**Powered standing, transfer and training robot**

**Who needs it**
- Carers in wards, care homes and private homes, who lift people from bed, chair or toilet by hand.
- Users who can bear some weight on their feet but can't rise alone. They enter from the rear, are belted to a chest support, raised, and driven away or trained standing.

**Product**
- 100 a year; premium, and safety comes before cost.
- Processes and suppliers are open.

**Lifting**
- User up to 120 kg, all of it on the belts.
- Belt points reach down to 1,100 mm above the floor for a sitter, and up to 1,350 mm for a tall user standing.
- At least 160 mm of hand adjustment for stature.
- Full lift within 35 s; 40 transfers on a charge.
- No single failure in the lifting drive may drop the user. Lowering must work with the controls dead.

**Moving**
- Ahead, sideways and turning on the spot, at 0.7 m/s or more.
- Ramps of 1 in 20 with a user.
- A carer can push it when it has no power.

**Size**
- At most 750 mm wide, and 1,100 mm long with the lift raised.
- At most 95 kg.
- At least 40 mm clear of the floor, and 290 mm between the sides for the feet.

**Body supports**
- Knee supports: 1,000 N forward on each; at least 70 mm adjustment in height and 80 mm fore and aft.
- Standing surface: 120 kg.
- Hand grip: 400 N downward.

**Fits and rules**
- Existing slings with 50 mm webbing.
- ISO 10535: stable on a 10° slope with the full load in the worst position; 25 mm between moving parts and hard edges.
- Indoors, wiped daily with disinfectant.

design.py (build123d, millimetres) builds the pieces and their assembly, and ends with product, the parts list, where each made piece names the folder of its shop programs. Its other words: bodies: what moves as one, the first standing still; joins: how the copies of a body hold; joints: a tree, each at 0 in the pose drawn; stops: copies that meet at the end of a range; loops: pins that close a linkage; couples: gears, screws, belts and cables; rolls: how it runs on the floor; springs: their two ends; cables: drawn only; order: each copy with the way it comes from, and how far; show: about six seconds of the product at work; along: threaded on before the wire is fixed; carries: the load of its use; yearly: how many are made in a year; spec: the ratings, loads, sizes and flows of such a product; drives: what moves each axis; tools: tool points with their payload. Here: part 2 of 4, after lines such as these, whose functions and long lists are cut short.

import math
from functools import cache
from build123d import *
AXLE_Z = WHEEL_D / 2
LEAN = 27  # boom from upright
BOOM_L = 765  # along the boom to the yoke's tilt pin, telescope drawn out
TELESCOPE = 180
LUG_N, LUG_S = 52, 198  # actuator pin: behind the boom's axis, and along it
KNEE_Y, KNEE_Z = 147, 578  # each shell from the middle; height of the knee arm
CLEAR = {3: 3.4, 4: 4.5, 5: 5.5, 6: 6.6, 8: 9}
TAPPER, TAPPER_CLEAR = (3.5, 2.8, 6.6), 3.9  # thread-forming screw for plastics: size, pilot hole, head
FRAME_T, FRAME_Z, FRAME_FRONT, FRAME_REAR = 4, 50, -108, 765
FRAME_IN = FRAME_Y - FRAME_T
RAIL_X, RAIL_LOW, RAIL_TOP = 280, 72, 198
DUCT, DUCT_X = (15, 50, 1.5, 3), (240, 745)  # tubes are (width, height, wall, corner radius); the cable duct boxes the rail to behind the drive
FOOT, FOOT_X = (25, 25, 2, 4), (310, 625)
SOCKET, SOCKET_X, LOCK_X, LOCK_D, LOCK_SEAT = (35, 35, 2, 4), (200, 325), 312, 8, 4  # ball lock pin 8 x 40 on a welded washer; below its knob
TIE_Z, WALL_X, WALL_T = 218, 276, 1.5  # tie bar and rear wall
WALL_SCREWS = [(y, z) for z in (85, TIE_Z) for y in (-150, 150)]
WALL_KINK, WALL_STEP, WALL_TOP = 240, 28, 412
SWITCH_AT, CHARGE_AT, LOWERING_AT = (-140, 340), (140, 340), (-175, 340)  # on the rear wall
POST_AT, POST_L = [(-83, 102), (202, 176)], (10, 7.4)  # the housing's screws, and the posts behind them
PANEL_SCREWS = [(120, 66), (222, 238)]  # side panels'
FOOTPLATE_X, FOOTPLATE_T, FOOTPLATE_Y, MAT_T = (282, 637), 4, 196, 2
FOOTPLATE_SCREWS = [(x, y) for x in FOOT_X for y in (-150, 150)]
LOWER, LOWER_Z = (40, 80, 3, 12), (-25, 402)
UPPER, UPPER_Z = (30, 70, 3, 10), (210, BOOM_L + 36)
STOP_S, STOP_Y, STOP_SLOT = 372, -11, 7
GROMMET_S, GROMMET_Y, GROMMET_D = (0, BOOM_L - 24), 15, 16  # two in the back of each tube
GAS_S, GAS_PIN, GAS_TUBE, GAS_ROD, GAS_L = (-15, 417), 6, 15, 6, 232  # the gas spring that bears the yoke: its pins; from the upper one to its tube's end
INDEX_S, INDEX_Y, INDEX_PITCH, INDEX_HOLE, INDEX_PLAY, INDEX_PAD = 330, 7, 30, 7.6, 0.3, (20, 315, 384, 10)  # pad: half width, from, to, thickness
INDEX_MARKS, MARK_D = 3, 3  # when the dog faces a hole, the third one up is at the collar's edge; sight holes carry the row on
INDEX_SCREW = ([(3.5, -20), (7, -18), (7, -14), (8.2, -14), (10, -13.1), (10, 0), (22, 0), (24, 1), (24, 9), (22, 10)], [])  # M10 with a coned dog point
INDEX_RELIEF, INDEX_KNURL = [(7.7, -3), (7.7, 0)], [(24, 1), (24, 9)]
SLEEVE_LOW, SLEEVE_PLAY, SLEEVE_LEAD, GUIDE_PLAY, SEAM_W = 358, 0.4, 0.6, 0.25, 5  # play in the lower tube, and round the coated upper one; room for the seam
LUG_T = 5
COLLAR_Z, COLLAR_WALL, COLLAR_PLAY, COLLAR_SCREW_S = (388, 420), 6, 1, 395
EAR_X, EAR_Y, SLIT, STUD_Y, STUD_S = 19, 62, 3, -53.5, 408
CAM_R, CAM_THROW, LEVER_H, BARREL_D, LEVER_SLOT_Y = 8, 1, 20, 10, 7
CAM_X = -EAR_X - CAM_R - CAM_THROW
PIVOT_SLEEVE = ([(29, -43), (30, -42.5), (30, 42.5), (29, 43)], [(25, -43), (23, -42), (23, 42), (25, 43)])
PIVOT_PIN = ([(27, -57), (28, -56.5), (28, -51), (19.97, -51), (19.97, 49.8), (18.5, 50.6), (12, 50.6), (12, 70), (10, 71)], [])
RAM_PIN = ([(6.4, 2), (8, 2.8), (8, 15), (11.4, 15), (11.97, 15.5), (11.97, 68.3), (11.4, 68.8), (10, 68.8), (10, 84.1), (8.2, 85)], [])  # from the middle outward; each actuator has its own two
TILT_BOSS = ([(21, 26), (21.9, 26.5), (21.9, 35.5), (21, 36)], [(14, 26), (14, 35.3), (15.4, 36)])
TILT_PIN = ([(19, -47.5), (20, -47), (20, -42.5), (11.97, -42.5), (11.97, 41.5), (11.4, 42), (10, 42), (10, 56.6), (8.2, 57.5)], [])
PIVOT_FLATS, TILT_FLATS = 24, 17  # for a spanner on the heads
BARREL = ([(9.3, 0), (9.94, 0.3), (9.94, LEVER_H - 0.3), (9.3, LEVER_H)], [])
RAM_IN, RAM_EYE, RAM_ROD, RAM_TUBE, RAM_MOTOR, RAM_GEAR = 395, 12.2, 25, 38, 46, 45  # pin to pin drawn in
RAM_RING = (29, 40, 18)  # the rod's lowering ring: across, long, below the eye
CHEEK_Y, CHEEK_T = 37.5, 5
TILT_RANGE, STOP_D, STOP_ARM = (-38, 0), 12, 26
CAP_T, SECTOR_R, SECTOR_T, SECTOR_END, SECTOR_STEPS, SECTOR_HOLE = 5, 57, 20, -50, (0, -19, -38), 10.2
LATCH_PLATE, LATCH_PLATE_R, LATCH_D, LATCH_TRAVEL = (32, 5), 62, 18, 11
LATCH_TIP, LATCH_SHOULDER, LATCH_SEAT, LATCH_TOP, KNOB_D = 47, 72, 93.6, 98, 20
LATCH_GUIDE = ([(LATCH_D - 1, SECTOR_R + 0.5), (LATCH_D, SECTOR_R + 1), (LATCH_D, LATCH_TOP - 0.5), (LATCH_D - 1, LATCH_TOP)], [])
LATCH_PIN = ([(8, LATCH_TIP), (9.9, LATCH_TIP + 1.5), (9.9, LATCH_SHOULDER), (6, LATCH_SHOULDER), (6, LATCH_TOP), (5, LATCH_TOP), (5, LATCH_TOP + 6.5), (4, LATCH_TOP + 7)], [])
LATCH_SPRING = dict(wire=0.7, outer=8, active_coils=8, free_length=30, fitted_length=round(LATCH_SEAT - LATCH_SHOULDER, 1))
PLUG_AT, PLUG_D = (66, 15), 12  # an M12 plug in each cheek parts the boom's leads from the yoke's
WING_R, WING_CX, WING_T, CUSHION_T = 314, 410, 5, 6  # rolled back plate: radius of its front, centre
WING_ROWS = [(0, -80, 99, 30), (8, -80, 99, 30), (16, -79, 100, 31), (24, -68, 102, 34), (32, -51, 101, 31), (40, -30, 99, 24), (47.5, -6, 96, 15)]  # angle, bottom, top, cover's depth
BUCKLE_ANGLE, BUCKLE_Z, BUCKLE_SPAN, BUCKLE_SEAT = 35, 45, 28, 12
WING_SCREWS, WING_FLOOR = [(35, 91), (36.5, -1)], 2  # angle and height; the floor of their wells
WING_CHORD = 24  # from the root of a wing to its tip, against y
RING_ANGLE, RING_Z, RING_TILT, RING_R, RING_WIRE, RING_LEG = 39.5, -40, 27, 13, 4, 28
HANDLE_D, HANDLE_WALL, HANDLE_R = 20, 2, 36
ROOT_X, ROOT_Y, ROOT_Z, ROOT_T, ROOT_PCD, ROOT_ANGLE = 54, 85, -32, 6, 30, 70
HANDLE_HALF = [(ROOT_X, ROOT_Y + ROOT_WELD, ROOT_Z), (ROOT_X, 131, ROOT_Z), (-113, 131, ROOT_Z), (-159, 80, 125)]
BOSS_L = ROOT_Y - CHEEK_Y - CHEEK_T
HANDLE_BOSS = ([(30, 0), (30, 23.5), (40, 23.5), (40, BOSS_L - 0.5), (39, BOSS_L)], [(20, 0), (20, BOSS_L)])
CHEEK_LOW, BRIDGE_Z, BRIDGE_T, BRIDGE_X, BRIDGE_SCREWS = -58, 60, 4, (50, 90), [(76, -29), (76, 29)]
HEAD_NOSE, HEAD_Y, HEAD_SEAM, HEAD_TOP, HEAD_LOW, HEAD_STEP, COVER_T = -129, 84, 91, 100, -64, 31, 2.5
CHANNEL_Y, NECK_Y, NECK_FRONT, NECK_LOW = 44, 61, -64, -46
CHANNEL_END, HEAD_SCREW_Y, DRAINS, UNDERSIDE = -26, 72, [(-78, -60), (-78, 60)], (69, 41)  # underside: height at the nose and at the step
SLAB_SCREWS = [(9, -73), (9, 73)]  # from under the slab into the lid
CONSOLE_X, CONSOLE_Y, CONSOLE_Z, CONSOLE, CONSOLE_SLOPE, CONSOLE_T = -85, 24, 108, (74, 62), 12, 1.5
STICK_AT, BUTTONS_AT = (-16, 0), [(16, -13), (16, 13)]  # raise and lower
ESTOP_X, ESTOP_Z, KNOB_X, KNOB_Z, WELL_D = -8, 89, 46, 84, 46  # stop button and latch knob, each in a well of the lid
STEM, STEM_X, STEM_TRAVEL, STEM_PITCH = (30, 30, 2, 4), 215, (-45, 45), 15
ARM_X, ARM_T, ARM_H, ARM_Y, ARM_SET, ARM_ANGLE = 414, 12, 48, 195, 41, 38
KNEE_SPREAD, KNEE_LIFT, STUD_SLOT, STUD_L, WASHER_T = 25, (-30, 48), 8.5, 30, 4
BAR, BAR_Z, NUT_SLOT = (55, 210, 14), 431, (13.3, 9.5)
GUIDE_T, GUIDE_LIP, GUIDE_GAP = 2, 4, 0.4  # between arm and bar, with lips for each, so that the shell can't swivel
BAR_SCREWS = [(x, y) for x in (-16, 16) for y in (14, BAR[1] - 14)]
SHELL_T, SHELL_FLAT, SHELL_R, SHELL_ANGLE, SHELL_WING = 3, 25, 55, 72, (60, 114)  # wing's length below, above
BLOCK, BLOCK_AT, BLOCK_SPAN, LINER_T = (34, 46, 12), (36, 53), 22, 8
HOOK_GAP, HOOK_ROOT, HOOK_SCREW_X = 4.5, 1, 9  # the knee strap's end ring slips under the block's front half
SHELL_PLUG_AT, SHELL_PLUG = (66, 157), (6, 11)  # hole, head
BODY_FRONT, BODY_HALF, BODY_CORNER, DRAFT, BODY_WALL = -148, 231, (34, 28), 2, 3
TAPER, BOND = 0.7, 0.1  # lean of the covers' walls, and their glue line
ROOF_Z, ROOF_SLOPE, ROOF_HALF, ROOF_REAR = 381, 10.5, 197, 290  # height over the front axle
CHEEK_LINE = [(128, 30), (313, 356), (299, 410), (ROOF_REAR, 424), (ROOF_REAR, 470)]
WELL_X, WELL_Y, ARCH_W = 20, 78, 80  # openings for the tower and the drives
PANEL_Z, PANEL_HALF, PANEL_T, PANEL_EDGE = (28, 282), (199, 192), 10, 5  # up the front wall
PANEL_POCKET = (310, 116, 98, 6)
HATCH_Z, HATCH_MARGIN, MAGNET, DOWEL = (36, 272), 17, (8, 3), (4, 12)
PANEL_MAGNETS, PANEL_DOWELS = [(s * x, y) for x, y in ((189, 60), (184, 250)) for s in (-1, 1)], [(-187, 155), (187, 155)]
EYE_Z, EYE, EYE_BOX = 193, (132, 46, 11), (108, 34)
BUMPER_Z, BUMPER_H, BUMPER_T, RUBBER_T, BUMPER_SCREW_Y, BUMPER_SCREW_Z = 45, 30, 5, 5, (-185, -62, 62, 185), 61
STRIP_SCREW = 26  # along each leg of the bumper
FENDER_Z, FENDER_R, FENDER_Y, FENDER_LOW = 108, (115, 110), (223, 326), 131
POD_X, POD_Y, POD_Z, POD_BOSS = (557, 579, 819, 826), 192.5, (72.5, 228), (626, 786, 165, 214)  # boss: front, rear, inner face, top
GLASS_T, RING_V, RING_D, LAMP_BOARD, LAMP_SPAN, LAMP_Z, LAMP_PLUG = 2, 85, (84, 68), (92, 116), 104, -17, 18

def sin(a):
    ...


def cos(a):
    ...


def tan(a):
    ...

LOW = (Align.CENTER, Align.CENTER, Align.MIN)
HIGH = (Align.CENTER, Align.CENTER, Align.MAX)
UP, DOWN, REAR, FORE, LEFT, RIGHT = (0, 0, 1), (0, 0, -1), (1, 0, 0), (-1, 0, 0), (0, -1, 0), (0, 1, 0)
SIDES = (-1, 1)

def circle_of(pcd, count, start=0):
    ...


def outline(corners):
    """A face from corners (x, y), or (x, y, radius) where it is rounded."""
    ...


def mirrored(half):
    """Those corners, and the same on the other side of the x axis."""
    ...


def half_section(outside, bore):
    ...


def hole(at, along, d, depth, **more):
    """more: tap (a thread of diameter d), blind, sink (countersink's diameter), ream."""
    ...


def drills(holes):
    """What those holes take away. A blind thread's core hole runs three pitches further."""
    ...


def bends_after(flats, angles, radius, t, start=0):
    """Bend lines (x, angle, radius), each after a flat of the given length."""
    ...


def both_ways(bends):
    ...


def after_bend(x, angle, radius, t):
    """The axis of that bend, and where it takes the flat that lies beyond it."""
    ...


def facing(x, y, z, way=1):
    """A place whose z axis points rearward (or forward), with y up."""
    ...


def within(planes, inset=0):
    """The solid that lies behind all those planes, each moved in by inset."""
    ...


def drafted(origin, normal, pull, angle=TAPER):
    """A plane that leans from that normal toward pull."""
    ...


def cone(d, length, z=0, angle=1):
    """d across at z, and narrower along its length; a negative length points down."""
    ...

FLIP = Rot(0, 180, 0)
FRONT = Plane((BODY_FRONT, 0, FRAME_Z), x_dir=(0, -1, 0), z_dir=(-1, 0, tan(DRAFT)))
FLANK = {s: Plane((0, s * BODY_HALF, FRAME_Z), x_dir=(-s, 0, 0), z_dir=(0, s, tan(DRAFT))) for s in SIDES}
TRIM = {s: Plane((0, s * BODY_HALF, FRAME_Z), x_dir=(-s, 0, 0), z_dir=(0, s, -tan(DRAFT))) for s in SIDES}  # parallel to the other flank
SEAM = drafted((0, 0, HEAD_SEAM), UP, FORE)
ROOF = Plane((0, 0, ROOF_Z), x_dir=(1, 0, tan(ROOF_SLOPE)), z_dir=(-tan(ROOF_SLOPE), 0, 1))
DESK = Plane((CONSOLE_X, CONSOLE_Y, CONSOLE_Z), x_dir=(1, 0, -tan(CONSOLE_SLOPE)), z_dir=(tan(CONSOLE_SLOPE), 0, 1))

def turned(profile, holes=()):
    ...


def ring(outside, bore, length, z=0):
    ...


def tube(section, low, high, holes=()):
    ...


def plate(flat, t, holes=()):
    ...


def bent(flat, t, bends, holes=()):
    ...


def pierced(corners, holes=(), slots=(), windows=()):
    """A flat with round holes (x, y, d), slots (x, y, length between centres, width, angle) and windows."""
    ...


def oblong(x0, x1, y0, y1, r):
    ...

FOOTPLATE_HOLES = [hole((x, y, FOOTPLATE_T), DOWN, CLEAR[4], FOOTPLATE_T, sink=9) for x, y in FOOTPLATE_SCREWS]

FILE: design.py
def footplate_flat(margin=0, holes=()):
    front, rear = FOOTPLATE_X
    half = [(front + margin, FOOTPLATE_Y - margin, 5), *((x - margin, y - margin, r) for x, y, r in [(540, FOOTPLATE_Y, 4), (540, 187, 4), (601, 187, 5), (622, 160, 5), (rear, 160, 5)])]
    return pierced(mirrored(half), holes)


def make_footplate():
    return plate(footplate_flat(), FOOTPLATE_T, FOOTPLATE_HOLES)


def foot_mat_flat():
    return footplate_flat(2, [(x, y, 10) for x, y in FOOTPLATE_SCREWS])


def make_foot_mat():
    return plate(foot_mat_flat(), MAT_T)


WALL_ROUND = 2 * tan(22.5), (2 + WALL_T) * tan(22.5)
WALL_BENDS, WALL_UPPER = bends_after([WALL_KINK - FRAME_Z - WALL_ROUND[0], WALL_STEP * math.sqrt(2) - sum(WALL_ROUND)], [-45, 45], 2, WALL_T)
WALL_SHIFT = WALL_UPPER - (WALL_KINK + WALL_STEP + WALL_ROUND[1])


def rear_wall_flat():
    """x runs up from the chassis' underside, y across; its lower part passes between the ducts."""
    edge, narrow, step, top = FRAME_IN - 1, FRAME_IN - DUCT[0] - 1, RAIL_TOP + 3 - FRAME_Z, WALL_TOP + WALL_SHIFT
    half = [(RAIL_LOW + 2 - FRAME_Z, narrow, 2), (step, narrow, 2), (step, edge, 2), (top - 22, edge, 5), (top, edge - 22, 5)]
    holes = [(z - FRAME_Z, y, CLEAR[4]) for y, z in WALL_SCREWS] + [(z + WALL_SHIFT, -y, d) for (y, z), d in ((SWITCH_AT, 22.3), (CHARGE_AT, 16.2), (LOWERING_AT, 16.2))]
    return pierced(mirrored(half), holes)


def make_rear_wall():
    return bent(rear_wall_flat(), WALL_T, WALL_BENDS)


def side_panel_flat():
    return pierced([(104, FRAME_Z, 3), (RAIL_X, FRAME_Z, 2), (RAIL_X, WALL_KINK, 3), (260, 261, 3), (214, 261, 3), (104, 80, 5)], [(x, z, CLEAR[4]) for x, z in PANEL_SCREWS] + [(*POST_AT[1], 20)])


def make_side_panel():
    return plate(side_panel_flat(), WALL_T)


BUMPER_ANGLE = math.degrees(math.atan2(*BODY_CORNER))
BUMPER_X, BUMPER_FLAT, BUMPER_R, BUMPER_LEG = BODY_FRONT - 1, 195, 20, 36
CARRIER_BENDS, CARRIER_END = bends_after([BUMPER_FLAT], [BUMPER_ANGLE], BUMPER_R, BUMPER_T)
RUBBER_BENDS, RUBBER_END = bends_after([BUMPER_FLAT], [BUMPER_ANGLE], BUMPER_R + BUMPER_T, RUBBER_T)
CARRIER_HOLES = [hole((y, BUMPER_SCREW_Z - BUMPER_Z, 0), UP, CLEAR[4], BUMPER_T, sink=9) for y in BUMPER_SCREW_Y]
BUMPER_LEGS = [after_bend(s * CARRIER_BENDS[0][0], BUMPER_ANGLE, BUMPER_R, BUMPER_T)[1] * Pos(s * (CARRIER_END + STRIP_SCREW), BUMPER_SCREW_Z - BUMPER_Z) for s in SIDES]
CARRIER_HOLES += [hole(at.position, Plane(at).z_dir, 4, BUMPER_T, tap=True) for at in BUMPER_LEGS]
STRIP_HOLES = [(s * (RUBBER_END + STRIP_SCREW), BUMPER_SCREW_Z - BUMPER_Z, CLEAR[4]) for s in SIDES]


def bumper_flat(end, holes=()):
    return pierced(oblong(-end - BUMPER_LEG, end + BUMPER_LEG, 0, BUMPER_H, 1.5), holes)


def make_bumper_carrier():
    return bent(bumper_flat(CARRIER_END), BUMPER_T, both_ways(CARRIER_BENDS), CARRIER_HOLES)


def make_bumper_strip():
    return bent(bumper_flat(RUBBER_END, STRIP_HOLES), RUBBER_T, both_ways(RUBBER_BENDS))


def make_duct_bush():
    """It lines the duct's sawn end where cables leave it."""
    with BuildPart() as bush:
        extrude(rounded_off(DUCT, -0.3), 2)
        extrude(rounded_off(DUCT, -DUCT[2]), -8)
        extrude(rounded_off(DUCT, -DUCT[2] - 1.4), 10, both=True, mode=Mode.SUBTRACT)
        chamfer(bush.faces().sort_by(Axis.Z)[-1].inner_wires()[0].edges(), 0.8)
    return bush.part


def make_tube_plug():
    with BuildPart() as plug:
        with BuildSketch():
            RectangleRounded(FOOT[0], FOOT[1], 3)
        extrude(amount=3)
        with BuildSketch():
            RectangleRounded(FOOT[0] - 2 * FOOT[2], FOOT[1] - 2 * FOOT[2], FOOT[3] - FOOT[2])
            RectangleRounded(17, 17, 1, mode=Mode.SUBTRACT)
        extrude(amount=-12)
    return plug.part


# ---- Boom
def lead_holes(section, k):
    """For the gas spring's pin, and for two grommets."""
    return ([hole((0, s * section[1] / 2, GAS_S[k]), (0, -s, 0), GAS_PIN, section[2] + 1, ream=True) for s in SIDES]
            + [hole((section[0] / 2, s * GROMMET_Y, GROMMET_S[k]), FORE, GROMMET_D, section[2] + 1) for s in SIDES])


SLEEVE_HOLES = [hole((LOWER[0] / 2, STOP_Y, STOP_S), FORE, 7, 7), hole((0, LOWER[1] / 2, COLLAR_SCREW_S), LEFT, CLEAR[5], 7)]
LOWER_HOLES = lead_holes(LOWER, 0) + [hole((LOWER[0] / 2, INDEX_Y, INDEX_S), FORE, 11, 4)] + [{**h, "depth": 4} for h in SLEEVE_HOLES]
INDEX_STEPS = TELESCOPE // INDEX_PITCH + 1
UPPER_HOLES = lead_holes(UPPER, 1) + [hole((0, -UPPER[1] / 2, BOOM_L), RIGHT, 22, UPPER[1] + 1)]
UPPER_HOLES += [hole((UPPER[0] / 2, INDEX_Y, INDEX_S - INDEX_PLAY + k * INDEX_PITCH), FORE, INDEX_HOLE if k < INDEX_STEPS else MARK_D, 4) for k in range(INDEX_STEPS + INDEX_MARKS)]  # the tube rests on the dog point
INDEX_PAD_HOLES = [hole((y, s, INDEX_PAD[3]), DOWN, d, INDEX_PAD[3], tap=True) for y, s, d in ((INDEX_Y, INDEX_S, 10), (STOP_Y, STOP_S, 6))]
COLLAR_HOLES = [hole((-EAR_X, STUD_Y, STUD_S), (1, 0, 0), CLEAR[6], 2 * EAR_X),  # the stud slides in both ears, and its knurled nut sets the cam's grip
                hole((0, LOWER[1] / 2 + COLLAR_WALL, COLLAR_SCREW_S), (0, -1, 0), 5, COLLAR_WALL, tap=True)]
BARREL_HOLES = [hole((-BARREL_D / 2, 0, LEVER_H / 2), (1, 0, 0), 6, BARREL_D + 1, tap=True)]


def make_lower_tube():
    return tube(LOWER, *LOWER_Z, LOWER_HOLES)


def make_upper_tube():
    with BuildPart() as upper:
        add(tube(UPPER, *UPPER_Z, UPPER_HOLES))
        with BuildSketch(Plane.YZ):
            with Locations((STOP_Y, STOP_S + TELESCOPE / 2)):
                SlotOverall(TELESCOPE + 6, STOP_SLOT, rotation=90)
        extrude(amount=UPPER[0], mode=Mode.SUBTRACT)  # for the stop screw
    return upper.part


def make_grommet():
    lip, bore, wall = GROMMET_D + 3, GROMMET_D - 4, LOWER[2]
    return turned(([(lip - 2, -wall - 1.5), (lip, -wall), (GROMMET_D, -wall), (GROMMET_D, 0), (lip, 0), (lip - 2, 1.5)], [(bore, -wall - 1.5), (bore, 1.5)]))


def index_pad_flat():
    return pierced(oblong(-INDEX_PAD[0], INDEX_PAD[0], *INDEX_PAD[1:3], 5))


def make_index_pad():
    return plate(index_pad_flat(), INDEX_PAD[3], INDEX_PAD_HOLES)


def make_index_screw():
    (d, low), (_, top) = INDEX_RELIEF
    with BuildPart() as screw:
        revolve(half_section(*INDEX_SCREW), Axis.Z)
        add(ring(12, d, top - low, low), mode=Mode.SUBTRACT)
    return screw.part


def lug_plate_flat():
    return pierced([(LOWER[0] / 2, LUG_S - 50), (LUG_N + 20, LUG_S - 24, 10), (LUG_N + 19, LUG_S + 15, 14), (LOWER[0] / 2, LUG_S + 45)], [(LUG_N, LUG_S, 24.2)])


def make_lug_plate():
    return plate(lug_plate_flat(), LUG_T)


def make_pivot_sleeve():
    return turned(PIVOT_SLEEVE)


def headed_pin(profile, flats):
    (_, low), _, (d, top) = profile[0][:3]
    with BuildPart() as pin:
        revolve(half_section(*profile), Axis.Z)
        with Locations(*[(s * (flats + d) / 2, 0, low) for s in SIDES]):
            Box(d, d, top - low, align=LOW, mode=Mode.SUBTRACT)
    return pin.part


def make_pivot_pin():
    return headed_pin(PIVOT_PIN, PIVOT_FLATS)


def make_actuator_pin():
    return turned(RAM_PIN)


def make_tilt_boss():
    return turned(TILT_BOSS)


def make_tilt_pin():
    return headed_pin(TILT_PIN, TILT_FLATS)


def make_barrel_nut():
    return turned(BARREL, BARREL_HOLES)


def rounded_off(section, grow):
    with BuildSketch() as shape:
        RectangleRounded(section[0] + 2 * grow, section[1] + 2 * grow, section[3] + grow)
    return shape.sketch


def make_guide_sleeve():
    with BuildPart() as sleeve:
        extrude(Pos(0, 0, SLEEVE_LOW) * rounded_off(LOWER, -LOWER[2] - SLEEVE_PLAY), LOWER_Z[1] - SLEEVE_LOW)
        chamfer(sleeve.edges().group_by(Axis.Z)[0], SLEEVE_LEAD)
        extrude(Pos(0, 0, LOWER_Z[1]) * rounded_off(LOWER, COLLAR_PLAY / 2), COLLAR_Z[1] - LOWER_Z[1])
        extrude(rounded_off(UPPER, GUIDE_PLAY), COLLAR_Z[1], mode=Mode.SUBTRACT)
        with Locations((0, -LOWER[1] / 2, STOP_S)):
            Box(SEAM_W, 20, 120, mode=Mode.SUBTRACT)
        add(drills(SLEEVE_HOLES), mode=Mode.SUBTRACT)
    return sleeve.part


def make_slide_shoe():
    with BuildPart() as shoe:
        extrude(Pos(0, 0, UPPER_Z[0]) * rounded_off(LOWER, -LOWER[2] - SLEEVE_PLAY), -20)
        extrude(Pos(0, 0, UPPER_Z[0]) * rounded_off(UPPER, -UPPER[2] - 0.15), 25)
        chamfer(shoe.edges().group_by(Axis.Z)[0] + shoe.edges().group_by(Axis.Z)[-1], 1)
        Hole((GAS_TUBE + 1) / 2, 300)  # guides the gas spring
        for s in SIDES:
            extrude(Pos(0, s * 19) * outline(oblong(-9, 9, -8.5, 8.5, 4)), 300, mode=Mode.SUBTRACT)  # for a lead
        with Locations((0, -LOWER[1] / 2, UPPER_Z[0])):
            Box(SEAM_W, 19, 60, mode=Mode.SUBTRACT)  # clears the tubes' seams
    return shoe.part


def gas_end(way):
    """An eye of the gas spring, with its neck along way."""
    with BuildPart() as eye:
        Cylinder(6, 8, rotation=(90, 0, 0))
        Box(8, 8, 14, align=LOW if way > 0 else HIGH)
        Cylinder(GAS_PIN / 2 + 0.05, 8, rotation=(90, 0, 0), mode=Mode.SUBTRACT)
    return eye.part


def make_gas_spring_tube():
    with BuildPart() as case:
        add([gas_end(-1), ring(GAS_TUBE, 0, GAS_L - 14, -GAS_L)])
        add(ring(GAS_ROD + 0.05, 0, TELESCOPE + 30, -GAS_L), mode=Mode.SUBTRACT)
    return case.part


def make_gas_spring_rod():
    with BuildPart() as rod:
        add([gas_end(1), ring(GAS_ROD, 0, GAS_S[1] - GAS_S[0] - GAS_L, 14)])
    return rod.part


def boom_cap_flat():
    return rounded_off(UPPER, -1)


def make_boom_cap():
    return plate(boom_cap_flat(), CAP_T)


SECTOR_HOLES = [hole((SECTOR_R * sin(a), SECTOR_R * cos(a), SECTOR_T / 2), (-sin(a), -cos(a), 0), SECTOR_HOLE, 18) for a in SECTOR_STEPS]


def tilt_sector_flat():
    """About the tilt pin; x is the boom's back, y runs along it."""
    foot, back = UPPER_Z[1] + CAP_T - BOOM_L, UPPER[0] / 2 - 1
    with BuildSketch() as sector:
        add(outline([(back, foot), (back, 70), (70 * sin(SECTOR_END), 70), *((r * sin(SECTOR_END), r * cos(SECTOR_END)) for r in (70, 43)), (-back - 3, foot)]))
        Circle(SECTOR_R, mode=Mode.INTERSECT)
    return sector.sketch


def make_tilt_sector():
    return plate(tilt_sector_flat(), SECTOR_T, SECTOR_HOLES)


def collar_outline():
    x, y, r = LOWER[0] / 2 + COLLAR_WALL, LOWER[1] / 2 + COLLAR_WALL, LOWER[3] + COLLAR_WALL
    half = [(x, y, r), (x, -y + 12, 12), (EAR_X, -y + 3, 7), (EAR_X, -EAR_Y, 3)]
    return outline(half + [(-x, y, r) for x, y, r in half[::-1]])


def make_clamp_collar():
    with BuildPart() as collar:
        extrude(Pos(0, 0, COLLAR_Z[0]) * collar_outline(), COLLAR_Z[1] - COLLAR_Z[0])
        extrude(rounded_off(LOWER, COLLAR_PLAY / 2), COLLAR_Z[1], mode=Mode.SUBTRACT)
        with Locations((0, -EAR_Y, STUD_S)):
            Box(SLIT, 60, 60, mode=Mode.SUBTRACT)
        add(drills(COLLAR_HOLES), mode=Mode.SUBTRACT)
    return collar.part


def lever_outline():
    """About the barrel nut; the blade lies on the collar's front."""
    lies = -LOWER[0] / 2 - COLLAR_WALL - CAM_X
    with BuildSketch() as lever:
        with Locations((CAM_THROW, 0)):
            Circle(CAM_R)
        add(outline([(CAM_THROW - CAM_R, 0), (CAM_THROW, 0), (CAM_THROW + 2, 4), (lies - 2, 14), (lies, 30, 30), (lies, 92, 20), (-6, 114, 1.5), (-10, 112.5, 1.5), (lies - 6, 90, 20), (-8, 24, 60)]))
        fillet([v for v in lever.vertices() if v.X > 0 and 6 < v.Y < 10], 4.5)
    return lever.sketch


def make_clamp_lever():
    with BuildPart() as lever:
        extrude(lever_outline(), LEVER_H)
        Hole(BARREL_D / 2)
        with Locations((0, LEVER_SLOT_Y - 10, LEVER_H / 2)):
            Box(30, 20, CLEAR[6], mode=Mode.SUBTRACT)
    return lever.part


def make_actuator_barrel():
    low, top = RAM_ROD / 2 + 4, RAM_IN - sum(RAM_RING[1:]) - 4
    with BuildPart() as barrel:
        with BuildSketch(Plane.XY.offset(low)):
            with Locations((-RAM_MOTOR / 2, 0)):
                SlotCenterToCenter(RAM_MOTOR, RAM_MOTOR + 6)
        extrude(amount=RAM_GEAR)  # worm gearbox
        fillet(barrel.edges().group_by(Axis.Z)[0] + barrel.edges().group_by(Axis.Z)[-1], 2.5)
        Box(RAM_ROD, RAM_ROD, low, align=LOW)
        Cylinder(RAM_ROD / 2, RAM_ROD, rotation=(90, 0, 0))
        Cylinder(RAM_EYE / 2, RAM_ROD, rotation=(90, 0, 0), mode=Mode.SUBTRACT)
        with Locations((-RAM_MOTOR, 0, low - 8)):
            Cylinder(5, 8, align=LOW)  # cable gland
        with Locations((-RAM_MOTOR, 0, low + RAM_GEAR)):
            Cylinder(RAM_MOTOR / 2 - 2, 92, align=LOW)  # motor
        add([ring(RAM_TUBE, 0, top - low - RAM_GEAR, low + RAM_GEAR), ring(RAM_TUBE + 2, 0, 14, top - 14)])
        add(ring(RAM_ROD + 0.1, 0, RAM_IN, low + RAM_GEAR), mode=Mode.SUBTRACT)
    return barrel.part


def make_actuator_rod():
    d, long, below = RAM_RING
    with BuildPart() as rod:
        add(ring(RAM_ROD, 0, RAM_IN - RAM_GEAR, RAM_ROD / 2 + 4 + RAM_GEAR))
        chamfer(rod.edges().group_by(Axis.Z)[-1], 1.5)
        with Locations((0, 0, RAM_IN - below)):
            Cylinder(d / 2, long, align=HIGH)  # turned by hand, it lets the rod in
            with PolarLocations(d / 2 + 1, 12):
                Cylinder(2, long, align=HIGH, mode=Mode.SUBTRACT)
        with Locations((0, 0, RAM_IN)):
            Cylinder(RAM_EYE / 2, 2 * RAM_ROD, rotation=(90, 0, 0), mode=Mode.SUBTRACT)
    return rod.part


def flanged_bush(bore, outside, length, flange):
    wall = (outside - bore) / 2
    return turned(([(outside - 0.5, wall - length), (outside, wall - length + 0.6), (outside, 0), (flange, 0), (flange, wall)], [(bore, wall - length), (bore, wall)]))


# ---- Knee unit
ARM_MIDDLE, ARM_R = 20, 25
ARM_ROUND = ARM_R * tan(ARM_ANGLE / 2), (ARM_R + ARM_T) * tan(ARM_ANGLE / 2)
ARM_BENDS, ARM_OUTER = bends_after([ARM_MIDDLE, ARM_SET / sin(ARM_ANGLE) - sum(ARM_ROUND)], [ARM_ANGLE, -ARM_ANGLE], ARM_R, ARM_T)
ARM_SHIFT = ARM_OUTER - (ARM_MIDDLE + ARM_SET / tan(ARM_ANGLE) + sum(ARM_ROUND))
SHELL_BENDS, SHELL_START = bends_after([SHELL_FLAT], [SHELL_ANGLE], SHELL_R, SHELL_T)
LINER_BENDS, LINER_START = bends_after([SHELL_FLAT], [SHELL_ANGLE], SHELL_R - LINER_T, LINER_T)
BAR_HOLES = [hole((x, y, BAR[2]), DOWN, 5, BAR[2], tap=True) for x, y in BAR_SCREWS]
BAR_SLOT = (KNEE_Z - BAR_Z - sum(KNEE_LIFT) / 2, KNEE_LIFT[1] - KNEE_LIFT[0])  # middle, travel
BLOCKS, SHELL_PLUGS = ([after_bend(s * SHELL_BENDS[0][0], SHELL_ANGLE, SHELL_R, SHELL_T)[1] * Pos(s * (SHELL_START + x), y) * FLIP * Rot(0, 0, 90 + 90 * s) for s in SIDES]
                       for x, y in (BLOCK_AT, SHELL_PLUG_AT))  # x runs toward the wing's tip
SHELL_HOLES = [hole((at * Pos(HOOK_SCREW_X, s * BLOCK_SPAN / 2)).position, -Plane(at).z_dir, 3, SHELL_T + 0.5, tap=True) for at in BLOCKS for s in SIDES]
STEM_HOLES = [hole((0, STEM[1] / 2, LOCK_X - out), (0, -1, 0), LOCK_D + 0.3, STEM[1] + 1) for out in range(STEM_TRAVEL[0], STEM_TRAVEL[1] + 1, STEM_PITCH)]


def make_knee_stem():
    return tube(STEM, STEM_X, ARM_X - ARM_SET, STEM_HOLES)


def knee_arm_flat():
    end = ARM_Y + ARM_SHIFT
    return pierced(oblong(-end, end, -ARM_H / 2, ARM_H / 2, 3), slots=[(s * (KNEE_Y + ARM_SHIFT), 0, 2 * KNEE_SPREAD + 8 - STUD_SLOT, STUD_SLOT, 0) for s in SIDES])


def make_knee_arm():
    return bent(knee_arm_flat(), ARM_T, both_ways(ARM_BENDS))


GUIDE = (BAR[0] + 2 * GUIDE_LIP, ARM_H + 2 * GUIDE_LIP)


def guide_outline():
    return outline(oblong(-GUIDE[0] / 2, GUIDE[0] / 2, -GUIDE[1] / 2, GUIDE[1] / 2, 2))


def make_knee_guide():
    with BuildPart() as guide:
        extrude(Pos(0, 0, -GUIDE_LIP) * guide_outline(), GUIDE_T + 2 * GUIDE_LIP)
        Box(GUIDE[0], ARM_H + GUIDE_GAP, GUIDE_LIP, align=HIGH, mode=Mode.SUBTRACT)
        with Locations((0, 0, GUIDE_T)):
            Box(BAR[0] + GUIDE_GAP, GUIDE[1], GUIDE_LIP, align=LOW, mode=Mode.SUBTRACT)
        Hole(STUD_SLOT / 2)
    return guide.part


def bar_slot(width, over):
    with BuildSketch() as slot:
        with Locations((0, BAR_SLOT[0])):
            SlotOverall(BAR_SLOT[1] + over, width, rotation=90)
    return slot.sketch


def make_knee_bar():
    with BuildPart() as bar:
        extrude(outline(oblong(-BAR[0] / 2, BAR[0] / 2, 0, BAR[1], 3)), BAR[2])
        extrude(bar_slot(STUD_SLOT, 8), BAR[2], mode=Mode.SUBTRACT)
        extrude(Pos(0, 0, BAR[2]) * bar_slot(NUT_SLOT[0], 20), -NUT_SLOT[1], mode=Mode.SUBTRACT)  # keeps the nut from turning
        add(drills(BAR_HOLES), mode=Mode.SUBTRACT)
    return bar.part


def shell_flat(start, margin, d):
    half = [(start + SHELL_WING[0] - margin, margin, 18), (start + SHELL_WING[1] - margin, BAR[1] - margin, 46 - margin)]
    holes = [(x, y, d) for x, y in BAR_SCREWS] + [(s * (start + SHELL_PLUG_AT[0]), SHELL_PLUG_AT[1], SHELL_PLUG[0]) for s in SIDES if not margin]
    return pierced(half + [(-x, y, r) for x, y, r in half[::-1]], holes)


def make_knee_shell():
    return bent(shell_flat(SHELL_START, 0, CLEAR[5]), SHELL_T, both_ways(SHELL_BENDS), SHELL_HOLES)


def make_knee_liner():
    return bent(shell_flat(LINER_START, 4, 10), LINER_T, both_ways(LINER_BENDS))


def make_strap_block():
    front = -BLOCK[0] / 2
    mouth = [(HOOK_ROOT, -1), (HOOK_ROOT, HOOK_GAP, 2), (front + 6, HOOK_GAP), (front + 4, HOOK_GAP - 1.5, 1), (front - 1, HOOK_GAP + 0.5), (front - 1, -1)]  # a bead keeps the ring in
    with BuildPart() as block:
        with BuildSketch():
            RectangleRounded(BLOCK[0], BLOCK[1], 5)
        extrude(amount=BLOCK[2])
        fillet(block.edges().group_by(Axis.Z)[-1], 1.5)
        extrude(Plane.XZ * outline(mouth), BLOCK[1], both=True, mode=Mode.SUBTRACT)
        with Locations(*[(HOOK_SCREW_X, s * BLOCK_SPAN / 2, BLOCK[2]) for s in SIDES]):
            CounterBoreHole(CLEAR[3] / 2, 3.5, 3)
    return block.part


def make_shell_plug():
    d, head = SHELL_PLUG
    return turned(([(d - 1, -SHELL_T - 1.2), (d + 1.4, -SHELL_T), (d, -SHELL_T), (d, 0), (head, 0), (head, 0.6), (head - 3, 1.5)], []))


def make_lever_stud():
    return turned(([(8, -STUD_L), (8, 0), (16, 0), (16, 8), (13.6, 8), (13.6, 17)], []))


def make_lever_grip():
    with BuildPart() as grip:
        for x, z, w, h in [(0, 22, 14, 11), (23, 27, 12, 9), (51, 37, 14, 10), (78, 42, 15, 9)]:
            with BuildSketch(Plane((x, 0, z), x_dir=(0, 1, 0), z_dir=(1, 0, 0))):
                Ellipse(w / 2, h / 2)
        loft()
        add(turned(([(22, 8), (19.5, 29), (16, 31)], [])))
        add(ring(13.6, 0, 9, 8), mode=Mode.SUBTRACT)
    return grip.part


def make_lock_pin():
    """Its two balls, 40 under the shoulder, are not drawn"""
    return turned(([(5.6, -48), (LOCK_D, -46.8), (LOCK_D, 0), (12, 0), (12, 2.5), (19, 2.5), (22, 4), (22, 16), (19, 17.5), (8, 17.5), (8, 21.5)], []))


# ---- Yoke
def on_wing(angle, z=0, depth=0):
    """A plane on the back plate's front, that far round from the middle; its z points forward."""
    r = WING_R + depth
    return Plane((WING_CX - r * cos(angle), r * sin(angle), z), x_dir=(-sin(angle), -cos(angle), 0), z_dir=(-cos(angle), sin(angle), 0))


def wing_loft(rows, section):
    """A loft round the wing through section(bottom, top, depth), drawn as (depth, z)."""
    with BuildPart() as wing:
        loft([Plane(on_wing(a).origin, x_dir=on_wing(a).z_dir, z_dir=(sin(a), cos(a), 0)) * outline(section(*row)) for a, *row in rows])
    return wing.part


def rolled_wing(near, far, margin):
    rows = [(-a, *rest) for a, *rest in WING_ROWS[:0:-1]] + WING_ROWS
    with BuildPart() as wing:
        add(wing_loft(rows, lambda low, high, _: [(near, low + margin), (far, low + margin), (far, high - margin), (near, high - margin)]))
        fillet([e for e in wing.edges() if e.length < abs(far - near) + 0.1], 12)
    return wing.part


STOPS = [(STOP_ARM * sin(a) + n * cos(a), STOP_ARM * cos(a) - n * sin(a)) for a, n in ((LEAN - TILT_RANGE[1], -(UPPER[0] + STOP_D) / 2), (LEAN - TILT_RANGE[0], (UPPER[0] + STOP_D) / 2))]
CHEEK_HOLES = [hole((x, z, CHEEK_T), DOWN, 12, CHEEK_T, ream=True) for x, z in ((0, 0), STOPS[0])]  # the front stop is a second tilt pin, put in once the yoke is over the sector
ROOT_SCREWS = circle_of(ROOT_PCD, 2, ROOT_ANGLE) + circle_of(ROOT_PCD, 2, -ROOT_ANGLE)
HANDLE_FLANGE_HOLES = [hole((x, y, ROOT_T), DOWN, CLEAR[5], ROOT_T) for x, y in ROOT_SCREWS]
HANDLE_BOSS_HOLES = [hole((x, y, BOSS_L), DOWN, 5, 12, tap=True, blind=True) for x, y in ROOT_SCREWS]
HANDLE_BOSS_HOLES.append(hole((20, 0, HEAD_SCREW_Y - CHEEK_Y - CHEEK_T), FORE, 4, 10.5, tap=True))
BRIDGE_HOLES = [hole((x, y, BRIDGE_T), DOWN, 4, BRIDGE_T, tap=True) for x, y in BRIDGE_SCREWS]
BUCKLE_POST = ([(14, 0), (14, BUCKLE_SEAT - 0.4), (13.2, BUCKLE_SEAT)], [])
BUCKLE_POST_HOLES = [hole((0, 0, BUCKLE_SEAT), DOWN, 6, BUCKLE_SEAT, tap=True)]
WING_SEATS = [on_wing(s * angle, z) for s in SIDES for angle, z in WING_SCREWS]
BACK_PLATE_HOLES = [hole(at.origin, -at.z_dir, 3, WING_T, tap=True) for at in WING_SEATS]
LATCH_GUIDE_HOLES = [hole((0, 0, SECTOR_R + 0.5), UP, d, end - SECTOR_R - 0.5, blind=end < LATCH_TOP) for d, end in ((6.2, LATCH_TOP), (8.5, LATCH_SEAT - 0.1), (10, LATCH_SHOULDER + LATCH_TRAVEL))]


def make_back_plate():
    with BuildPart() as back:
        add(rolled_wing(0, -WING_T, 0))
        add(drills([{**h, "depth": WING_T + 0.5} for h in BACK_PLATE_HOLES]), mode=Mode.SUBTRACT)
    return back.part


def make_cushion():
    return rolled_wing(-WING_T, -WING_T - CUSHION_T, 0)


def yoke_cheek_flat():
    rear = WING_CX - math.sqrt(WING_R ** 2 - CHEEK_Y ** 2)
    return pierced([(-22, -20, 15), (22, -38, 10), (30, CHEEK_LOW, 5), (rear, CHEEK_LOW), (rear, BRIDGE_Z), (40, BRIDGE_Z, 10), (14, BRIDGE_Z + 13.5, 4), (-22, BRIDGE_Z - 8, 12)],
                   [(*STOPS[1], STOP_D + 0.2), (*PLUG_AT, PLUG_D + 0.2)])


def make_yoke_cheek():
    return plate(yoke_cheek_flat(), CHEEK_T, CHEEK_HOLES)


def make_tilt_stop():
    return ring(STOP_D, 0, 2 * CHEEK_Y + CHEEK_T, -CHEEK_Y - CHEEK_T / 2)

def latch_plate_flat():
    return pierced(oblong(-LATCH_PLATE[0] / 2, LATCH_PLATE[0] / 2, -CHEEK_Y, CHEEK_Y, 1), [(0, 0, LATCH_D + 0.2)])


def make_latch_plate():
    return plate(latch_plate_flat(), LATCH_PLATE[1])


def make_latch_guide():
    return turned(LATCH_GUIDE, LATCH_GUIDE_HOLES)


def make_latch_pin():
    return turned(LATCH_PIN)


def make_latch_spring():
    return ring(LATCH_SPRING["outer"], LATCH_SPRING["outer"] - 2 * LATCH_SPRING["wire"], LATCH_SPRING["fitted_length"])


def make_latch_knob():
    """Ball knob, DIN 319."""
    with BuildPart() as knob:
        with Locations((0, 0, 0.4 * KNOB_D)):
            Sphere(KNOB_D / 2)
        split(bisect_by=Plane.XY)
        Cylinder(2.5, 9, align=LOW, mode=Mode.SUBTRACT)
    return knob.part


def make_boom_plug():
    """Panel socket with its angled plug in; z runs outward from the cheek's inner face."""
    with BuildPart() as unit:
        add(turned(([(13, -21), (15, -20), (15, -3), (17, -3), (17, 0), (PLUG_D, 0), (PLUG_D, 13)], [])))
        with Locations((0, 0, -14)):
            Cylinder(5.5, 25, rotation=(90, 0, 0), align=LOW)
    return unit.part


def yoke_bridge_flat():
    return pierced(oblong(*BRIDGE_X, -CHEEK_Y - 2, CHEEK_Y + 2, 2))


def make_yoke_bridge():
    return plate(yoke_bridge_flat(), BRIDGE_T, BRIDGE_HOLES)


def make_handle_boss():
    return turned(HANDLE_BOSS, HANDLE_BOSS_HOLES)


def make_buckle_post():
    return turned(BUCKLE_POST, BUCKLE_POST_HOLES)


HANDLE_PATH = [(x, -y, z) for x, y, z in HANDLE_HALF] + HANDLE_HALF[::-1]


def make_handle():
    with BuildPart() as handle:
        with BuildLine() as path:
            FilletPolyline(*HANDLE_PATH, radius=HANDLE_R)
        with BuildSketch(Plane(HANDLE_PATH[0], z_dir=(0, -1, 0))):
            Circle(HANDLE_D / 2)
            Circle(HANDLE_D / 2 - HANDLE_WALL, mode=Mode.SUBTRACT)
        sweep(path=path.line)
    return handle.part


def handle_flange_flat():
    with BuildSketch() as flange:
        Circle(20)
        Circle(HANDLE_D / 2 + 0.1, mode=Mode.SUBTRACT)
    return flange.sketch


def make_handle_flange():
    return plate(handle_flange_flat(), ROOT_T, HANDLE_FLANGE_HOLES)


def make_strap_ring():
    with BuildPart() as loop:
        with BuildLine() as path:
            Line((-RING_R, RING_LEG), (-RING_R, 0))
            ThreePointArc((-RING_R, 0), (0, -RING_R), (RING_R, 0))
            Line((RING_R, 0), (RING_R, RING_LEG))
        with BuildSketch(Plane((-RING_R, RING_LEG, 0), z_dir=(0, -1, 0))):
            Circle(RING_WIRE / 2)
        sweep(path=path.line)
    return loop.part


def ring_place(s):
    return on_wing(s * RING_ANGLE, RING_Z, RING_WIRE / 2).location * Rot(0, 0, -s * RING_TILT)


def buckle_place(s):
    """x runs toward the wing's tip."""
    return on_wing(s * BUCKLE_ANGLE, BUCKLE_Z, BUCKLE_SEAT).location * Rot(0, 0, 90 + s * 90)


WING_PULL = on_wing(BUCKLE_ANGLE).z_dir


def wing_skin(inset):
    """The right wing cover's outside, or what lies that far inside it; it runs on into the back plate."""
    def section(low, high, depth):
        low, high, depth, bevel = low + 1.25 * inset, high - inset, depth - inset, 0.8 * depth
        return [(-2 - inset, low - 0.6 - 0.3 * inset), (5 - 0.4 * inset, low + 1.5 - 0.1 * inset), (depth, low + bevel - 0.75 * inset, 6), (depth, high - 2, 6 - inset), (-2 - inset, high + 0.15)]

    last, low, high, depth = WING_ROWS[-1]
    tip, along = on_wing(last).origin, -on_wing(BUCKLE_ANGLE).x_dir
    with BuildPart() as skin:
        add(wing_loft([(-4 - inset / 5, *WING_ROWS[0][1:]), *WING_ROWS[1:-1], (last + 1.5, low + 5, high - 0.6, depth - 2)], section))
        for z, slope in ((0, 0), (high - 7, 1), (low + 6, -0.7)):  # the tip and its two corners
            split(bisect_by=drafted(tip + Vector(0, 0, z), along + Vector(0, 0, slope), WING_PULL, 3).offset(-inset), keep=Keep.BOTTOM)
    return skin.part


def buckle_recess(grow):
    seat = Plane(buckle_place(1))
    with BuildPart() as recess:
        loft([seat.offset(z - grow) * outline(oblong(-42 - g, 100 + g, -39 - g, 39 + g, 4 + g)) for z, g in ((0, grow), (40, grow + 1.5))])
    return recess.part


def back_cylinder(gap):
    return Solid.make_cylinder(WING_R + gap, 500, Plane((WING_CX, 0, -250)))


@cache
def wing_cover():
    notch = Plane.XZ * outline([(-RING_WIRE - 0.5, -RING_WIRE), (RING_WIRE + 0.5, -RING_WIRE), (RING_WIRE / 2 + 0.5, RING_WIRE / 2 + 0.6), (-RING_WIRE / 2 - 0.5, RING_WIRE / 2 + 0.6)])
    with BuildPart() as cover:
        add(wing_skin(0))
        add(wing_skin(COVER_T) - buckle_recess(COVER_T), mode=Mode.SUBTRACT)
        add([at.location * ring(11, 0, 40) & wing_skin(COVER_T / 2) for at in WING_SEATS[2:]])
        add([at.location * cut for at in WING_SEATS[2:] for cut in (ring(7, 0, 40, WING_FLOOR), ring(CLEAR[3], 0, 5, -1))], mode=Mode.SUBTRACT)  # the screws' wells
        add([buckle_recess(0), back_cylinder(0.1)], mode=Mode.SUBTRACT)
        add([buckle_place(1) * Pos(0, s * BUCKLE_SPAN / 2) * ring(19, 0, 20, -15) for s in SIDES], mode=Mode.SUBTRACT)
        extrude([ring_place(1) * Pos(s * RING_R, RING_LEG / 2 - 2) * notch for s in SIDES], RING_LEG / 2 + 3, both=True, mode=Mode.SUBTRACT)
        add(within([Plane((0, HEAD_Y + 0.8, 0), z_dir=RIGHT), drafted((66, 0, HEAD_LOW - 0.4), DOWN, FORE, 1.5)]), mode=Mode.SUBTRACT)  # the head cover's place
        split(bisect_by=Plane.ZX.offset(0.15))
    return cover.part


def make_right_wing_cover():
    """y runs along its chord."""
    with BuildPart() as cover:
        add(Rot(0, 0, WING_CHORD) * wing_cover())
    return cover.part


def make_left_wing_cover():
    with BuildPart() as cover:
        add(mirror(make_right_wing_cover(), Plane.XZ, mode=Mode.PRIVATE))
    return cover.part


def head_plan(inset):
    half = [(HEAD_NOSE + inset, 67 - inset, 12 - inset), (-20, HEAD_Y - 1.3 - inset, 300), (130, HEAD_Y + 0.5 - inset)]
    return outline(mirrored(half))


UNDER = Plane((HEAD_STEP, 0, UNDERSIDE[1]), z_dir=(UNDERSIDE[1] - UNDERSIDE[0], 0, HEAD_NOSE - 5 - HEAD_STEP))
DRAIN_SEATS, SLAB_SEATS = ([Plane((x, y, UNDERSIDE[1] - (x - HEAD_STEP) * UNDER.z_dir.X / UNDER.z_dir.Z), z_dir=UNDER.z_dir) for x, y in spots] for spots in (DRAINS, SLAB_SCREWS))
HEAD_COVER_HOLES = [hole(at.origin, -at.z_dir, d, COVER_T + 0.5) for seats, d in ((DRAIN_SEATS, 5), (SLAB_SEATS, TAPPER_CLEAR)) for at in seats]


def head_body(inset):
    """The console's slab, the rear block and the neck between them; it is drawn forward out of its mould."""
    low = HEAD_LOW + inset
    side = [(HEAD_NOSE - 5, UNDERSIDE[0] + inset), (HEAD_STEP + inset, UNDERSIDE[1] + 0.85 * inset, 20 + inset), (HEAD_STEP + inset, low + 1, 6 - inset), (135, low - 0.3), (135, HEAD_TOP), (HEAD_NOSE - 5, HEAD_TOP)]
    neck = [(NECK_FRONT + inset, 70), (NECK_FRONT + inset, NECK_LOW + inset + 1, 34 - inset), (50, NECK_LOW + inset - 0.5), (50, 70)]
    with BuildPart() as head:
        extrude(Plane.XZ * outline(side), 100, both=True)
        extrude(head_plan(inset), 150, both=True, mode=Mode.INTERSECT)
        if inset < 1:
            chamfer([e for e in head.edges() if e.bounding_box().max.X < HEAD_STEP + 7 and e.bounding_box().max.Z < UNDERSIDE[0] + 1 and (abs(e.center().Y) > 50 or e.center().X < HEAD_NOSE + 1)], 1.5)
        with BuildPart():
            extrude(Plane.XZ * outline(neck), 100, both=True)
            add(within([drafted((0, s * NECK_Y, 0), (0, s, 0), FORE) for s in SIDES], inset), mode=Mode.INTERSECT)
    return head.part


def head_channel(grow):
    """The mouth in which the boom swings."""
    sides = [drafted((CHANNEL_END, s * CHANNEL_Y, 0), (0, s, 0), REAR) for s in SIDES]
    return within([*sides, Plane(UNDER.origin, z_dir=-UNDER.z_dir), Plane((CHANNEL_END - grow, 0, 0), z_dir=REAR), Plane((NECK_FRONT - 5, 0, 0), z_dir=FORE)], -grow)


@cache
def head_shell():
    slot = [(ROOT_X - 20.4, ROOT_Z - 20.4, 20), (130, ROOT_Z - 21.8), (130, ROOT_Z + 21.8), (ROOT_X - 20.4, ROOT_Z + 20.4, 20)]
    floor = [(CHANNEL_END - 1, CHANNEL_Y), (135, CHANNEL_Y + 2)]
    with BuildPart() as cover:
        add(head_body(0))
        add(head_body(COVER_T) - head_channel(COVER_T), mode=Mode.SUBTRACT)
        add(head_channel(0), mode=Mode.SUBTRACT)
        extrude(outline(mirrored(floor)), 100, dir=DOWN, mode=Mode.SUBTRACT)
        for s in SIDES:
            extrude(Plane.XZ.offset(s * (HEAD_Y - 6)) * outline(slot), 10, dir=(0, -s, 0), mode=Mode.SUBTRACT)  # for the handle's boss
            add(facing(HEAD_STEP + 1, s * HEAD_SCREW_Y, ROOT_Z) * ring(10, 0, ROOT_X - 21 - HEAD_STEP))
            add(facing(HEAD_STEP - 1, s * HEAD_SCREW_Y, ROOT_Z) * ring(CLEAR[4], 0, 6), mode=Mode.SUBTRACT)
        add(back_cylinder(3), mode=Mode.SUBTRACT)
        split(bisect_by=SEAM, keep=Keep.BOTTOM)
    return cover.part


def make_head_cover():
    with BuildPart() as cover:
        add(head_shell())
        add(drills(HEAD_COVER_HOLES), mode=Mode.SUBTRACT)
    return cover.part


def lid_body(inset):
    desk = [Pos(CONSOLE_X, CONSOLE_Y, z) * outline(oblong(g - CONSOLE[0] / 2, CONSOLE[0] / 2 - g, g - CONSOLE[1] / 2, CONSOLE[1] / 2 - g, 8 - g)) for z, g in ((HEAD_TOP - 4, inset - 0.5), (HEAD_TOP + 26, inset + 0.5))]
    with BuildPart() as lid:
        loft([Pos(0, 0, z) * head_plan(g) for z, g in ((HEAD_SEAM - 4 - inset, inset - 0.1), (HEAD_TOP - inset, inset + 0.25))])
        if inset < 1:
            fillet(lid.edges().group_by(Axis.Z)[-1].filter_by(lambda e: e.center().X < 129), 3)
        with BuildPart():
            loft(desk)
            split(bisect_by=DESK.offset(-inset), keep=Keep.BOTTOM)
    return lid.part


def lid_wells(grow):
    """For the stop button, the latch's knob, and the two screws into the bridge."""
    wells = [(ESTOP_X, 0, WELL_D, ESTOP_Z), (KNOB_X, 0, WELL_D, KNOB_Z), *((x, y, 9.6, BRIDGE_Z + BRIDGE_T + COVER_T) for x, y in BRIDGE_SCREWS)]
    return [Pos(x, y) * cone(d + 2 * grow, floor - grow - HEAD_TOP - 1, HEAD_TOP + 1) for x, y, d, floor in wells]


def make_head_lid():
    with BuildPart() as lid:
        add(lid_body(0))
        add(lid_body(COVER_T), mode=Mode.SUBTRACT)
        split(bisect_by=SEAM)
        add([well.split(Plane.XY.offset(HEAD_TOP - 1), keep=Keep.BOTTOM) for well in lid_wells(COVER_T)])
        add(lid_wells(0), mode=Mode.SUBTRACT)
        for at in SLAB_SEATS:
            add((at.location * FLIP * ring(8, 0, 60, COVER_T)).split(Plane.XY.offset(HEAD_TOP - 1), keep=Keep.BOTTOM))
            add(at.location * FLIP * ring(TAPPER[1], 0, 12), mode=Mode.SUBTRACT)
        add([Pos(ESTOP_X, 0) * ring(16.2, 0, 10, ESTOP_Z - 5), Pos(KNOB_X, 0) * ring(KNOB_D + 10, 0, 10, KNOB_Z - 5), *(Pos(x, y) * ring(CLEAR[4], 0, 10, BRIDGE_Z) for x, y in BRIDGE_SCREWS)], mode=Mode.SUBTRACT)
        extrude(DESK.offset(0.5) * outline(oblong(7 - CONSOLE[0] / 2, CONSOLE[0] / 2 - 7, 7 - CONSOLE[1] / 2, CONSOLE[1] / 2 - 7, 4)), COVER_T + 0.7, dir=DOWN, mode=Mode.SUBTRACT)
        add(Pos(WING_CX, 0) * cone(2 * WING_R + 2, 20, HEAD_SEAM - 4), mode=Mode.SUBTRACT)
    return lid.part


def console_plate_flat():
    return pierced(oblong(-CONSOLE[0] / 2, CONSOLE[0] / 2, -CONSOLE[1] / 2, CONSOLE[1] / 2, 8), [(*STICK_AT, 18.2)] + [(x, y, 12.2) for x, y in BUTTONS_AT])


def make_console_plate():
    return plate(console_plate_flat(), CONSOLE_T)


def panel_unit(front, d, deep):
    """A unit for a round panel hole: what stands in front, as (diameter, z), and the threaded body."""
    return turned(([(d, -deep), (d, 0)] + front, []))


def make_buckle():
    """Lift-lever belt buckle, 50 mm webbing, with its tongue in."""
    with BuildPart() as buckle:
        extrude(outline([(-26, -33, 3), (10, -33, 10), (34, -27, 10), (44, -27), (44, 27), (34, 27, 10), (10, 33, 10), (-26, 33, 3)]), 19)
        chamfer(buckle.edges().group_by(Axis.Z)[-1], 1.5)
        extrude(outline(oblong(40, 70, -29, 29, 4)), 11)
        extrude(Pos(0, 0, 3) * outline(oblong(-8, 8, -26, 26, 2)), 20, mode=Mode.SUBTRACT)
        extrude(outline(oblong(53, 61, -19, 19, 2)), 20, mode=Mode.SUBTRACT)
        with Locations(*[(0, s * BUCKLE_SPAN / 2) for s in SIDES]):
            Hole(CLEAR[6] / 2)
    return buckle.part


# ---- Housing and covers
def side_height(z):
    """Height z as measured up the housing's drafted flank."""
    return (z - FRAME_Z) / cos(DRAFT)


def flank_y(z):
    return BODY_HALF - (z - FRAME_Z) * tan(DRAFT)


@cache
def body_form(inset, low):
    """The housing's outside, or what lies that far inside it; closed at the rear as it is formed."""
    faces = [FRONT, ROOF, Plane((340, 0, 450), z_dir=(1, 0, tan(3))), *FLANK.values()]
    for s in SIDES:
        faces += [Plane((BODY_FRONT + BODY_CORNER[0], s * BODY_HALF, FRAME_Z), z_dir=(-BODY_CORNER[1], s * BODY_CORNER[0], 2)), Plane((0, s * ROOF_HALF, ROOF_Z), z_dir=(-tan(ROOF_SLOPE), s * 1.05, 1))]
    with BuildPart() as form:
        with Locations((100, 0, low)):
            Box(700, 600, 500, align=LOW)
        for face in faces:
            split(bisect_by=face.offset(-inset), keep=Keep.BOTTOM)
        fillet([e for e in form.edges() if abs(e.center().Y) < 1 and e.center().X < 0 and e.center().Z > 300], 22 - inset)
        fillet([e for e in form.edges() if e.center().Z > low + 1 and not (abs(e.center().Y) < 1 and e.center().X < 0)], 8 - inset)
    return form.part


def flank_cuts(s):
    """What the router takes from one flank, which it meets square to the other: the slanted rear edge, and the arch for the drive."""
    line = [(x, (z - FRAME_Z) * cos(2 * DRAFT) / cos(DRAFT), r) for (x, z), r in zip(CHEEK_LINE, (0, 70, 20, 20, 0))]
    rear = [(-s * x, z, r)[:3 if r else 2] for x, z, r in line] + [(-s * 335, line[-1][1]), (-s * 335, line[0][1])]
    top = side_height(AXLE_Z) + ARCH_W / 2
    return [outline(rear), outline([(-ARCH_W / 2, -20), (ARCH_W / 2, -20), (ARCH_W / 2, top, ARCH_W / 2 - 1), (-ARCH_W / 2, top, ARCH_W / 2 - 1)])]


def roof_cut():
    half = [(WELL_X, WELL_Y, 15), (ROOF_REAR, WELL_Y, 5), (ROOF_REAR, ROOF_HALF - 5, 9), (335, ROOF_HALF - 5)]
    return outline(mirrored(half))


def front_cuts():
    hatch = [(s * (PANEL_HALF[k] - HATCH_MARGIN), HATCH_Z[k], 12) for s, k in ((-1, 0), (1, 0), (1, 1), (-1, 1))]
    top = side_height(BUMPER_SCREW_Z) + 10
    return [outline(hatch)] + [outline([(x - 10, -20), (x + 10, -20), (x + 10, top, 7), (x - 10, top, 7)]) for x in BUMPER_SCREW_Y]


HOUSING_HOLES = ([hole((x, s * flank_y(z), z), (0, -s, 0), 5, BODY_WALL + 1) for s in SIDES for x, z in POST_AT]
                 + [hole(FRONT.from_local_coords((x, y, 0)), -FRONT.z_dir, d, BODY_WALL + 1) for d, spots in ((MAGNET[0] + 0.1, PANEL_MAGNETS), (DOWEL[0] + 0.5, PANEL_DOWELS)) for x, y in spots])
TRIM_DEPTH = 66


def make_housing():
    with BuildPart() as housing:
        add(body_form(0, FRAME_Z))
        add(body_form(BODY_WALL, FRAME_Z - 5), mode=Mode.SUBTRACT)
        with Locations((420, 0, 0)):
            Box(200, 600, 500, align=LOW, mode=Mode.SUBTRACT)  # open at the rear
        for s in SIDES:
            extrude([TRIM[s].offset(-TRIM_DEPTH) * cut for cut in flank_cuts(s)], TRIM_DEPTH + 5, mode=Mode.SUBTRACT)
        extrude(Pos(0, 0, 370) * roof_cut(), 100, mode=Mode.SUBTRACT)
        extrude([FRONT.offset(-8) * cut for cut in front_cuts()], 10, mode=Mode.SUBTRACT)
        add(drills(HOUSING_HOLES), mode=Mode.SUBTRACT)
    return housing.part


PANEL_HOLES = [hole((x, y, 0), UP, d + 0.1, deep, blind=True) for (d, deep), spots in ((MAGNET, PANEL_MAGNETS), ((DOWEL[0], DOWEL[1] / 2), PANEL_DOWELS)) for x, y in spots]


def panel_outline():
    return outline([(s * PANEL_HALF[k], PANEL_Z[k], 10) for s, k in ((-1, 0), (1, 0), (1, 1), (-1, 1))])


def panel_pocket():
    long, high, z, _ = PANEL_POCKET
    return outline(oblong(-long / 2, long / 2, z - high / 2, z + high / 2, 12))


def eye_opening(grow):
    return outline(oblong(-EYE_BOX[0] / 2 - grow, EYE_BOX[0] / 2 + grow, -EYE_BOX[1] / 2 - grow, EYE_BOX[1] / 2 + grow, 7 + grow))


def make_front_panel():
    with BuildPart() as panel:
        extrude(panel_outline(), PANEL_T)
        chamfer(panel.edges().group_by(Axis.Z)[-1], PANEL_EDGE)
        extrude(panel_pocket(), PANEL_POCKET[3], mode=Mode.SUBTRACT)
        extrude(Pos(0, EYE_Z) * eye_opening(0.3), PANEL_T, mode=Mode.SUBTRACT)
        add(drills(PANEL_HOLES), mode=Mode.SUBTRACT)
    return panel.part


def sensor_window_flat(play=0):
    return outline(oblong(6 - EYE[0] / 2 - play, EYE[0] / 2 - 6 + play, 6 - EYE[1] / 2 - play, EYE[1] / 2 - 6 + play, 9 + play))


def make_sensor_bezel():
    with BuildPart() as bezel:
        extrude(outline(oblong(-EYE[0] / 2, EYE[0] / 2, -EYE[1] / 2, EYE[1] / 2, 14)), EYE[2])
        fillet(bezel.edges().group_by(Axis.Z)[-1], 3)
        extrude(eye_opening(0), -18)
        extrude(Pos(0, 0, -15.5) * eye_opening(-2), 40, mode=Mode.SUBTRACT)
        extrude(Pos(0, 0, EYE[2] - 2) * sensor_window_flat(0.2), 3, mode=Mode.SUBTRACT)
        with Locations(*[(s * 22.5, 0) for s in SIDES]):
            Hole(CLEAR[3] / 2)
        with Locations((40, 0)):
            Hole(5)
    return bezel.part


def make_sensor_window():
    return plate(sensor_window_flat(), GLASS_T)


def make_range_camera():
    with BuildPart() as camera:
        with BuildSketch():
            SlotOverall(98, 26)
        extrude(amount=23)
        for x, d in ((-30, 9), (-12, 12), (14, 8), (32, 9)):
            add(Pos(x, 0) * ring(d, 0, 2, 21), mode=Mode.SUBTRACT)
        add([Pos(s * 22.5, 0) * ring(3, 0, 6) for s in SIDES], mode=Mode.SUBTRACT)
    return camera.part


FENDER_AXIS = Axis((0, 0, FENDER_Z), LEFT)


def fender_line(inset):
    (r0, r1), (y0, y1) = FENDER_R, FENDER_Y
    return [(r0 - inset, -y0), (r0 - 1.7 - inset, -(y0 + y1) / 2), (r1 - inset, -y1)]


def make_fender():
    """On the left front axle; all four are alike."""
    (r0, _), (y0, y1) = FENDER_R, FENDER_Y
    outside, inside = fender_line(0), fender_line(COVER_T)
    with BuildPart() as fender:
        with BuildSketch(Plane.XY.offset(FENDER_Z)):
            with BuildLine():
                ThreePointArc(*outside)
                ThreePointArc(*inside)
                Line(outside[0], inside[0])
                Line(outside[2], inside[2])
            make_face()
            add(outline([(r0 - 1, -y0), (r0 + 2.5, -y0), (r0 + 2.42, -y0 - 4.5), (r0 - 1, -y0 - 9)]))  # bonded on by this foot
        revolve(axis=FENDER_AXIS, revolution_arc=180)
        extrude(Plane.YZ * outline([(-y0 + 1, FENDER_LOW - 0.5), (10 - y1, FENDER_LOW + 1, 30), (-y1 - 2, FENDER_LOW + 27), (-y1 - 2, 0), (-y0 + 1, 0)]), 150, both=True, mode=Mode.SUBTRACT)
        split(bisect_by=FLANK[-1])
    return fender.part


def pod_inner_y(z):
    return POD_BOSS[2] + (z - AXLE_Z - 30) * tan(TAPER)
